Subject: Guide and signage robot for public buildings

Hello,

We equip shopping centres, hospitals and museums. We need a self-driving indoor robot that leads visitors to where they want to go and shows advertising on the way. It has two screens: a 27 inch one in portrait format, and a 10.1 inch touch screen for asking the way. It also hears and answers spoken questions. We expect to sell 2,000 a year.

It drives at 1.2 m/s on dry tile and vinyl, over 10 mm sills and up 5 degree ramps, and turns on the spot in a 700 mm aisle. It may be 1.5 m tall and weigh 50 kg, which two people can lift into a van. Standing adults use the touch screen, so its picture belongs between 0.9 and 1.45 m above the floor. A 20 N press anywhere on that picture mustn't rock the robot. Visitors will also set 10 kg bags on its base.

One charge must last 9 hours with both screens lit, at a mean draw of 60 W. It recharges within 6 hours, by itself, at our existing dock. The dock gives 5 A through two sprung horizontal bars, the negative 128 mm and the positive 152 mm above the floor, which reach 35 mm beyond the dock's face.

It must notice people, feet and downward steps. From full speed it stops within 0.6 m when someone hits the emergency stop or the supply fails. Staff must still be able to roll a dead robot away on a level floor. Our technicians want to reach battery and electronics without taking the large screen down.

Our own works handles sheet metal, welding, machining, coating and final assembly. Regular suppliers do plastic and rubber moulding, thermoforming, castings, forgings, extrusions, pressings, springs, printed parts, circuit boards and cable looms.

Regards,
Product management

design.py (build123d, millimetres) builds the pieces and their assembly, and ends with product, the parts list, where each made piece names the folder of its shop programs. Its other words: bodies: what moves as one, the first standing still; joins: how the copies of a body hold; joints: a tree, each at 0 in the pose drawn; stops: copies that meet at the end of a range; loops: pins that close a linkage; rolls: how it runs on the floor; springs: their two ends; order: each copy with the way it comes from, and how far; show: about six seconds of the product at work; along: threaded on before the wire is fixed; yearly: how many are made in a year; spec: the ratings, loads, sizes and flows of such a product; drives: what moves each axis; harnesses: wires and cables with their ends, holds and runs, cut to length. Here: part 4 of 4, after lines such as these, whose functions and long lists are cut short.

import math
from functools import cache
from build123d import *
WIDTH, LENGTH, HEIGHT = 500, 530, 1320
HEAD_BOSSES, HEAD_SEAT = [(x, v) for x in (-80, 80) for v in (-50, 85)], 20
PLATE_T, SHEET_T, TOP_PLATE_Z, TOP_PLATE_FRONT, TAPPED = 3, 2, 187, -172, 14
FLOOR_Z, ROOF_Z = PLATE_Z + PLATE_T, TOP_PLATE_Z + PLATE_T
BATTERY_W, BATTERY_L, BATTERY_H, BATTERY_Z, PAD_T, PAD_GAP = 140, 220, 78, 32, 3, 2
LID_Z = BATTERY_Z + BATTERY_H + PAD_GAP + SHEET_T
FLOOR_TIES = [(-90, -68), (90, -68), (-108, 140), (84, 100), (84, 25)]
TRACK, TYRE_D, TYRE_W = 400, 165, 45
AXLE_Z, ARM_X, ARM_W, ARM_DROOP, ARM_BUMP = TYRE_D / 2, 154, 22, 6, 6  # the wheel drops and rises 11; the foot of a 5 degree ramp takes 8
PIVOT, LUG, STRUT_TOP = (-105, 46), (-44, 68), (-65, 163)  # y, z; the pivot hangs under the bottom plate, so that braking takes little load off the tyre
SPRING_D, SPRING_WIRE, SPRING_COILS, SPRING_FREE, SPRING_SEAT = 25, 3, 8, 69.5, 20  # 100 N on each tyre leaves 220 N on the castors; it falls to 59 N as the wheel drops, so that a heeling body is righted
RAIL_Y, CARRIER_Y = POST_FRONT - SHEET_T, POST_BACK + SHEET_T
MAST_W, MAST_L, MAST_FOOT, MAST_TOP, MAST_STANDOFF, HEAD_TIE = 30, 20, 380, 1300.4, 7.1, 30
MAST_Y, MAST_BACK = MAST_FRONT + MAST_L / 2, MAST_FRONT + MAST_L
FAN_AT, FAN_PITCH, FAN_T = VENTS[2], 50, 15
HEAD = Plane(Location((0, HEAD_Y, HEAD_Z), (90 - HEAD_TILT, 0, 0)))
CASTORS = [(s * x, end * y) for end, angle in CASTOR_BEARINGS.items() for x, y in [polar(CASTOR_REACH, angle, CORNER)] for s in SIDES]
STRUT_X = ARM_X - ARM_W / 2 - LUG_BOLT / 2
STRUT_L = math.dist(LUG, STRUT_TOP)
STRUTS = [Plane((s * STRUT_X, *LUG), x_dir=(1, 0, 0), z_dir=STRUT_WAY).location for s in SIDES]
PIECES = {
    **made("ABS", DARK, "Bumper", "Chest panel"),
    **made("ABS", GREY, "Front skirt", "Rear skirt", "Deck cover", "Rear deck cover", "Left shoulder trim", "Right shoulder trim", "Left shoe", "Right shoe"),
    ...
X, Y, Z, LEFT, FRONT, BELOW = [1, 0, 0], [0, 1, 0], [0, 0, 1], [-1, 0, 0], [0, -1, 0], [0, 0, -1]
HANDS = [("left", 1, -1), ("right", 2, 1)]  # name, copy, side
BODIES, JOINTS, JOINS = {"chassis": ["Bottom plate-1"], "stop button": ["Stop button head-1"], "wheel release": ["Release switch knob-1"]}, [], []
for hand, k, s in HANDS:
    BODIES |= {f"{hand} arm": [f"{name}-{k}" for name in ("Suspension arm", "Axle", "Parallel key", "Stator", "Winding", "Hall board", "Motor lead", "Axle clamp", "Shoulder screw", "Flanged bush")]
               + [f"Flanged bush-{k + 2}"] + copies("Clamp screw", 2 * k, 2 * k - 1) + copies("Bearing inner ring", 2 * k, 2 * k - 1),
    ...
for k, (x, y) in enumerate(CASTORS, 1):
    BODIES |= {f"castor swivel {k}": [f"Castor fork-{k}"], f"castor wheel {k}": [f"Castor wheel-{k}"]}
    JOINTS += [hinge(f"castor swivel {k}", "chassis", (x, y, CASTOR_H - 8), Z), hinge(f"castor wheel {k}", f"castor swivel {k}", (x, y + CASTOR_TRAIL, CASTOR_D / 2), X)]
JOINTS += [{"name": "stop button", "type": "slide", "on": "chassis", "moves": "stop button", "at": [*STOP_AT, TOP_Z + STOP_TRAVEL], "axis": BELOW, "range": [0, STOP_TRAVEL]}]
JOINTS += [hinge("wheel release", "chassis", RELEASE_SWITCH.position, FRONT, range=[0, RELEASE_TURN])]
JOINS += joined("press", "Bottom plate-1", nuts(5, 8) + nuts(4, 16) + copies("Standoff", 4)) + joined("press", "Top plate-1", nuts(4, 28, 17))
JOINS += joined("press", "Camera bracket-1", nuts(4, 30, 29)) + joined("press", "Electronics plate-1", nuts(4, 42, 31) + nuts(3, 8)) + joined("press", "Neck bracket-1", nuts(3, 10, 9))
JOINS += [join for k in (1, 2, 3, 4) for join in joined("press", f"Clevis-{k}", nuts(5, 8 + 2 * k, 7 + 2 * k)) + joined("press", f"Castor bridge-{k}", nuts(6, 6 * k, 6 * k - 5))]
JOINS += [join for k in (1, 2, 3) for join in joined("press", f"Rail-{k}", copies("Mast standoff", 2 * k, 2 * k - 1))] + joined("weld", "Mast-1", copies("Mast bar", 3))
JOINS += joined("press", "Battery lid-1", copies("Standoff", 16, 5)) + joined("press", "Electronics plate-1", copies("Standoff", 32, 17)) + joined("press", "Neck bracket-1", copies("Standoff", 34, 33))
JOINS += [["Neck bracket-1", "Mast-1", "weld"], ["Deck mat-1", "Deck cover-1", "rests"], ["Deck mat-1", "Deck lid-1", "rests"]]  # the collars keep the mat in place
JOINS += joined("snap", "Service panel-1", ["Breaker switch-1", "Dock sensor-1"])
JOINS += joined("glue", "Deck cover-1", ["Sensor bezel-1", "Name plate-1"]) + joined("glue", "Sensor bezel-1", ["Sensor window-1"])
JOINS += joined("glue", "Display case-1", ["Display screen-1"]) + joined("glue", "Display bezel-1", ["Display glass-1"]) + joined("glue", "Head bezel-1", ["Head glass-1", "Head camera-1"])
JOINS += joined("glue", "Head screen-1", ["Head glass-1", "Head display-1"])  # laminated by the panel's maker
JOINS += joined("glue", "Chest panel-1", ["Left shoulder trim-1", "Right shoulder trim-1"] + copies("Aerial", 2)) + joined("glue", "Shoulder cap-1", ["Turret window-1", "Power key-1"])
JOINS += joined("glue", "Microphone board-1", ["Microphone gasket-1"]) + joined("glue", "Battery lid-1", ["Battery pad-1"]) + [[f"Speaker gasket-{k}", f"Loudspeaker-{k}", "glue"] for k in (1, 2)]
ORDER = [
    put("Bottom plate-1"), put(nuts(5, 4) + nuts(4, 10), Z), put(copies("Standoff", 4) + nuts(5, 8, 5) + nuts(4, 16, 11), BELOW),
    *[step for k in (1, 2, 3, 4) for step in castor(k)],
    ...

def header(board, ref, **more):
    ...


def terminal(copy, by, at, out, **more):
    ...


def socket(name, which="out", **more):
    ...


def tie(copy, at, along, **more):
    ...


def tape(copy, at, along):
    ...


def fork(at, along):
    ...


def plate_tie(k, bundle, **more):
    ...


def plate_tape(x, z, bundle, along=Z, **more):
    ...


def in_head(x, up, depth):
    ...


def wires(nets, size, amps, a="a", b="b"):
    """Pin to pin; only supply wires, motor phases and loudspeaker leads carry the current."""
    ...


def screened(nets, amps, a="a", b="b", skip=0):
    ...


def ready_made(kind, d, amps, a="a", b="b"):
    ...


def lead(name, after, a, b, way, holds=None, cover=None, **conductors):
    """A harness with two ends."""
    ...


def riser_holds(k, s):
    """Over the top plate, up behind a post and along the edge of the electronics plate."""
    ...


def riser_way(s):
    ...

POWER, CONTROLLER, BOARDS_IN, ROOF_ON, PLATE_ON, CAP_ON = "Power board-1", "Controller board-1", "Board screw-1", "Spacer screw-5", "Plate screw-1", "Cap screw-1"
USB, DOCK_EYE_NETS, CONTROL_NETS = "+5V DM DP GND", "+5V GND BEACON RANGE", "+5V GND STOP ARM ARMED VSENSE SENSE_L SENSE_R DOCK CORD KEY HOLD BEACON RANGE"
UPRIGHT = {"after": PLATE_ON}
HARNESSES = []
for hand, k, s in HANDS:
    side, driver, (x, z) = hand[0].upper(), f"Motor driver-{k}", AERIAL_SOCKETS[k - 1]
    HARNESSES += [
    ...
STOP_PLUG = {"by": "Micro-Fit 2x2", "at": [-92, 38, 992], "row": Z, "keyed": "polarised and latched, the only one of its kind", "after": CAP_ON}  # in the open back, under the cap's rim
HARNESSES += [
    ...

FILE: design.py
    lead("Dock sensor lead", "Bracket screw-3", socket("Dock sensor"), header(POWER, "J7"), [95, [66, 198, 148]], wires=wires(DOCK_EYE_NETS, "AWG26", 0.05)),
    lead("Controller supply", BOARDS_IN, header(POWER, "J6"), header(CONTROLLER, "J1"), [105, [84, 145, 114], "rear", 76, "middle", 100, [84, -8, 102], "lid", 90, [10, -19, 152]],
         {"rear": tie("Bottom plate-1", (*FLOOR_TIES[3], FLOOR_Z + 3), Y), "middle": tie("Bottom plate-1", (*FLOOR_TIES[4], FLOOR_Z + 3), Y), "lid": tape("Battery lid-1", (48, -17.5, LID_Z + 3), X)},
         cover="braid", wires=wires(CONTROL_NETS, "AWG26", 0.5)),
    lead("Lidar lead", "Bracket screw-1", socket("Lidar"), header(CONTROLLER, "J6"), [85, [0, -135, 84], "tape", 75, [0, -106, 146]], {"tape": tape("Battery lid-1", (0, -BATTERY_L / 2 - 3.5, 102), Z)},
         wires=wires("+5V GND LIDAR_RX LIDAR_TX", "AWG26", 0.3)),
    {"name": "Supply riser", "after": ROOF_ON,
     "ends": {"board": header(POWER, "J5"), "display": socket("Display driver", "supply", **UPRIGHT), "computer": socket("Computer", "supply", **UPRIGHT),
              "amplifier": socket("Amplifier", "supply", **UPRIGHT), "stop": STOP_PLUG | {"out": LEFT, "mates": "Stop pigtail.b"}},
     "holds": riser_holds(1, -1) | {"plate 4": plate_tie(6, 4, **UPRIGHT), "plate 5": plate_tie(7, 4, **UPRIGHT), "top": plate_tape(-145, 998, 4, X, **UPRIGHT),
                                    "across": plate_tape(-115, 520, 3, X, **UPRIGHT), "low": fork((-186, 23, 492), Z), "middle": fork((-186, 23, 580), Z), "high": fork((-186, 23, 735), Z)},
     "runs": [{"via": ["board", 120, [-76, 153, 125], [-66, 150, 170], "ceiling", 125, [-56, 75, 190], *riser_way(-1), 22.5, "low"], "cover": "braid"}, ["low", 85, [-165, 24, 518], "across", 85, "amplifier"],
              ["low", 69, "plate 2", 20.5, "middle"], ["middle", 145, [-160, 34, 598], "display"], ["middle", 121, "plate 3", 36, "high"],
              ["high", 130, [-160, 32, 764], "computer"], {"via": ["high", 106, "plate 4", 111, "plate 5", 75, "top", 52, "stop"], "cover": "braid"}],
     "wires": [[net, f"board.{pin}", end, size, amps] for pin, (net, end, size, amps) in enumerate((
         ("+12V", "computer.1", "AWG22 red", 2), ("+12V_LCD", "display.1", "AWG22 orange", 2), ("+12V_AMP", "amplifier.1", "AWG22 violet", 1.9), ("LOOP", "stop.1", "AWG24 red", 0.07), ("STOP", "stop.3", "AWG24 yellow", 0.01),
         ("GND", "computer.2", "AWG22 black", 2), ("GND", "display.2", "AWG22 black", 2), ("GND", "amplifier.2", "AWG22 black", 1.9), ("RUN", "stop.2", "AWG24 brown", 0.07), ("GND", "stop.4", "AWG24 black", 0.01)), 1)]},
    {"name": "Data riser", "after": ROOF_ON,
     "ends": {"controller": header(CONTROLLER, "J7"), "camera": socket("Depth camera"), "base": socket("Computer", "base", **UPRIGHT), "depth": socket("Computer", "depth", **UPRIGHT), "key": socket("Power key")},
     "holds": riser_holds(2, 1) | {"low": fork((45, -30, 180), Y), "high": fork((180, 25, 750), (-1, 0, 2)),
                                   "plate 4": plate_tie(12, 2, **UPRIGHT), "plate 5": plate_tie(10, 2, **UPRIGHT), "top": plate_tape(186, 990, 2, **UPRIGHT)},
     "runs": [["camera", 105, [92, -205, 178], "ceiling", 130, [80, -85, 178], "low"], ["controller", 95, [32, -78, 168], "low"],
              {"via": ["low", 135, [48, 25, 188], *riser_way(1), 91, "plate 2", 141, "plate 3", 52, "high"], "cover": "spiral"}, ["high", 110, "base"], ["high", 105, [150, 30, 785], "depth"],
              {"via": ["high", 95, "plate 4", 111, "plate 5", 41, "top", 120, [176, 38, 1040], "key"], "cover": "twisted"}],
     "wires": [["KEY", "controller.5", "key.1", "AWG26 white", 0.01], ["GND", "controller.6", "key.2", "AWG26 black", 0.01]],
     "cables": [screened("GND TX RX STOPPED", 0.01, "controller", "base"), ready_made("USB cable", 3.6, 0.4, "camera", "depth")]},
    {"name": "Head loom", "after": PLATE_ON,
     "ends": {"display": socket("Head display", "in"), "camera": socket("Head camera"), "floor": socket("Floor camera"), "microphones": header("Microphone board-1", "J1"), "computer": socket("Computer", "head"),
              **{f"port {n}": socket("USB hub", port, keyed="any port serves") for n, port in enumerate(("microphones", "camera", "floor"), 1)}},
     "holds": {"crown": fork(in_head(4, 62, 30), HEAD.y_dir), "head": tie("Neck bracket-1", in_head(0, HEAD_TIE, HEAD_SEAT + PLATE_T + 3), HEAD.y_dir), "chin": fork(in_head(0, -48, 33), HEAD.y_dir),
               "neck": tape("Mast-1", (MAST_W / 2 + 4, MAST_Y, 1056), Z), "foot": fork((20, 16, 995), (0, 1, -1)), "plate": plate_tie(11, 4)},
     "runs": [["camera", 95, in_head(36, 110, 42), "crown"], ["microphones", 125, [56, 4, 1285], [30, -20, 1256], "crown"], ["crown", 33, "head", 80, "chin"], ["display", 97, in_head(-38, -8, 27), "chin"],
              {"via": ["chin", 95, [16, -26, 1098], "neck", 66, "foot"], "cover": "braid"}, ["floor", 145, [4, -38, 1066], [25, -16, 1030], "foot"],
              ["foot", 82, [0, 26, 968], "plate", 90, "computer"], ["foot", 64, "port 1"], ["foot", 70, "port 2"], ["foot", 80, "port 3"]],
     "cables": [ready_made("LVDS cable", 4, 0.6, "display", "computer"), screened(USB, 0.05, "microphones", "port 1"), screened(USB, 0.2, "camera", "port 2"), screened(USB, 0.3, "floor", "port 3")]},
    lead("Hub lead", PLATE_ON, socket("Computer", "hub"), socket("USB hub", "host"), [55], cables=[screened(USB, 0.6)]),
    lead("Video lead", PLATE_ON, socket("Computer", "video"), socket("Display driver", "video"), [105], cables=[ready_made("eDP cable", 4, 0.1)]),
    lead("Panel lead", PLATE_ON, socket("Display driver", "panel"), socket("Display", "in"), [130, [-95, 22, 610], [-122, -8, 604]], cables=[ready_made("LVDS cable", 4, 1.8)]),
    lead("Sound lead", PLATE_ON, socket("Computer", "sound"), socket("Amplifier", "sound"), [125, "tie", 135, [70, 28, 535]], {"tie": plate_tie(8, 3)}, cables=[screened("LEFT RIGHT RETURN", 0.01)]),
    lead("Fan lead", PLATE_ON, terminal("Fan-1", "lead", (FAN_AT[0] + 15, CARRIER_Y + FAN_T / 2, FAN_AT[1] - 30), BELOW), socket("Computer", "fan"), [90, [-98, 30, 828]], wires=wires("+12V GND", "AWG26", 0.14)),
    lead("Ceiling camera lead", "Turret screw-1", socket("Ceiling camera"), socket("Computer", "sky", after=CAP_ON), [150, [-174, 36, 1035], [-145, 34, 996], "tape", 75, "tie", 115],
         {"tape": plate_tape(-115, 984, 3, X, after=CAP_ON), "tie": plate_tie(9, 3, after=CAP_ON)}, cables=[screened(USB, 0.2)]),
]


def spin(degrees):
    """A turn on the spot: the wheels run against each other, and the castors swing square to the middle."""
    wheel = round(degrees * TRACK / TYRE_D)
    return {"left wheel": -wheel, "right wheel": wheel} | {f"castor swivel {k}": round(math.degrees(math.atan2(y * degrees, x * degrees))) if degrees else 0 for k, (x, y) in enumerate(CASTORS, 1)}


product = {
    "name": "Guide and signage robot",
    "yearly": 2000,
    "pieces": PIECES,
    "bodies": BODIES,
    "joins": JOINS,
    "joints": JOINTS,
    "stops": [{"joint": f"{hand} arm", "at": at, "between": [f"Damper body-{k}", f"{stop}-{k}"]} for hand, k, _ in HANDS for at, stop in ((ARM_BUMP, "Rubber stop"), (-ARM_DROOP, "Damper rod"))],
    "loops": [{"between": [f"{hand} damper rod", f"{hand} arm"], "at": [s * STRUT_X, *LUG], "axis": X} for hand, _, s in HANDS],
    "springs": [{"copy": f"Spring-{k}", "from": [f"{hand} damper rod", list((STRUTS[k - 1] * Pos(0, 0, SPRING_SEAT)).position)],
                 "to": [f"{hand} damper", list((STRUTS[k - 1] * Pos(0, 0, STRUT_L - SPRING_SEAT)).position)]} for hand, k, _ in HANDS],
    "drives": [{"joint": f"{hand} wheel", "by": [f"Stator-{k}", f"Magnet ring-{k}"], "rated": 3.5, "peak": 8, "speed": 834, "brake": False} for hand, k, _ in HANDS],  # 4.4 and 10 A; 1.2 m/s
    "rolls": {"along": FRONT, "wheels": [[f"{hand} wheel", f"Tyre-{k}"] for hand, k, _ in HANDS] + [[f"castor wheel {k}", f"Castor wheel-{k}"] for k in (1, 2, 3, 4)]},
    "harnesses": HARNESSES,
    "order": ORDER,
    "show": [{"light": True, "seconds": 0.5}, {"move": {"roll": 700}, "seconds": 2}, {"move": {"left arm": ARM_BUMP, "right arm": ARM_BUMP}, "seconds": 0.4}, {"move": {"left arm": 0, "right arm": 0}, "seconds": 0.4},
             {"move": spin(90), "seconds": 1.5}, {"move": spin(0), "seconds": 1}, {"move": {"roll": 0}, "seconds": 1.5}],
    "spec": {"size": [WIDTH, LENGTH, HEIGHT], "grams": 43000, "volts": 25.2, "watts": 60, "run_hours": 9},
}
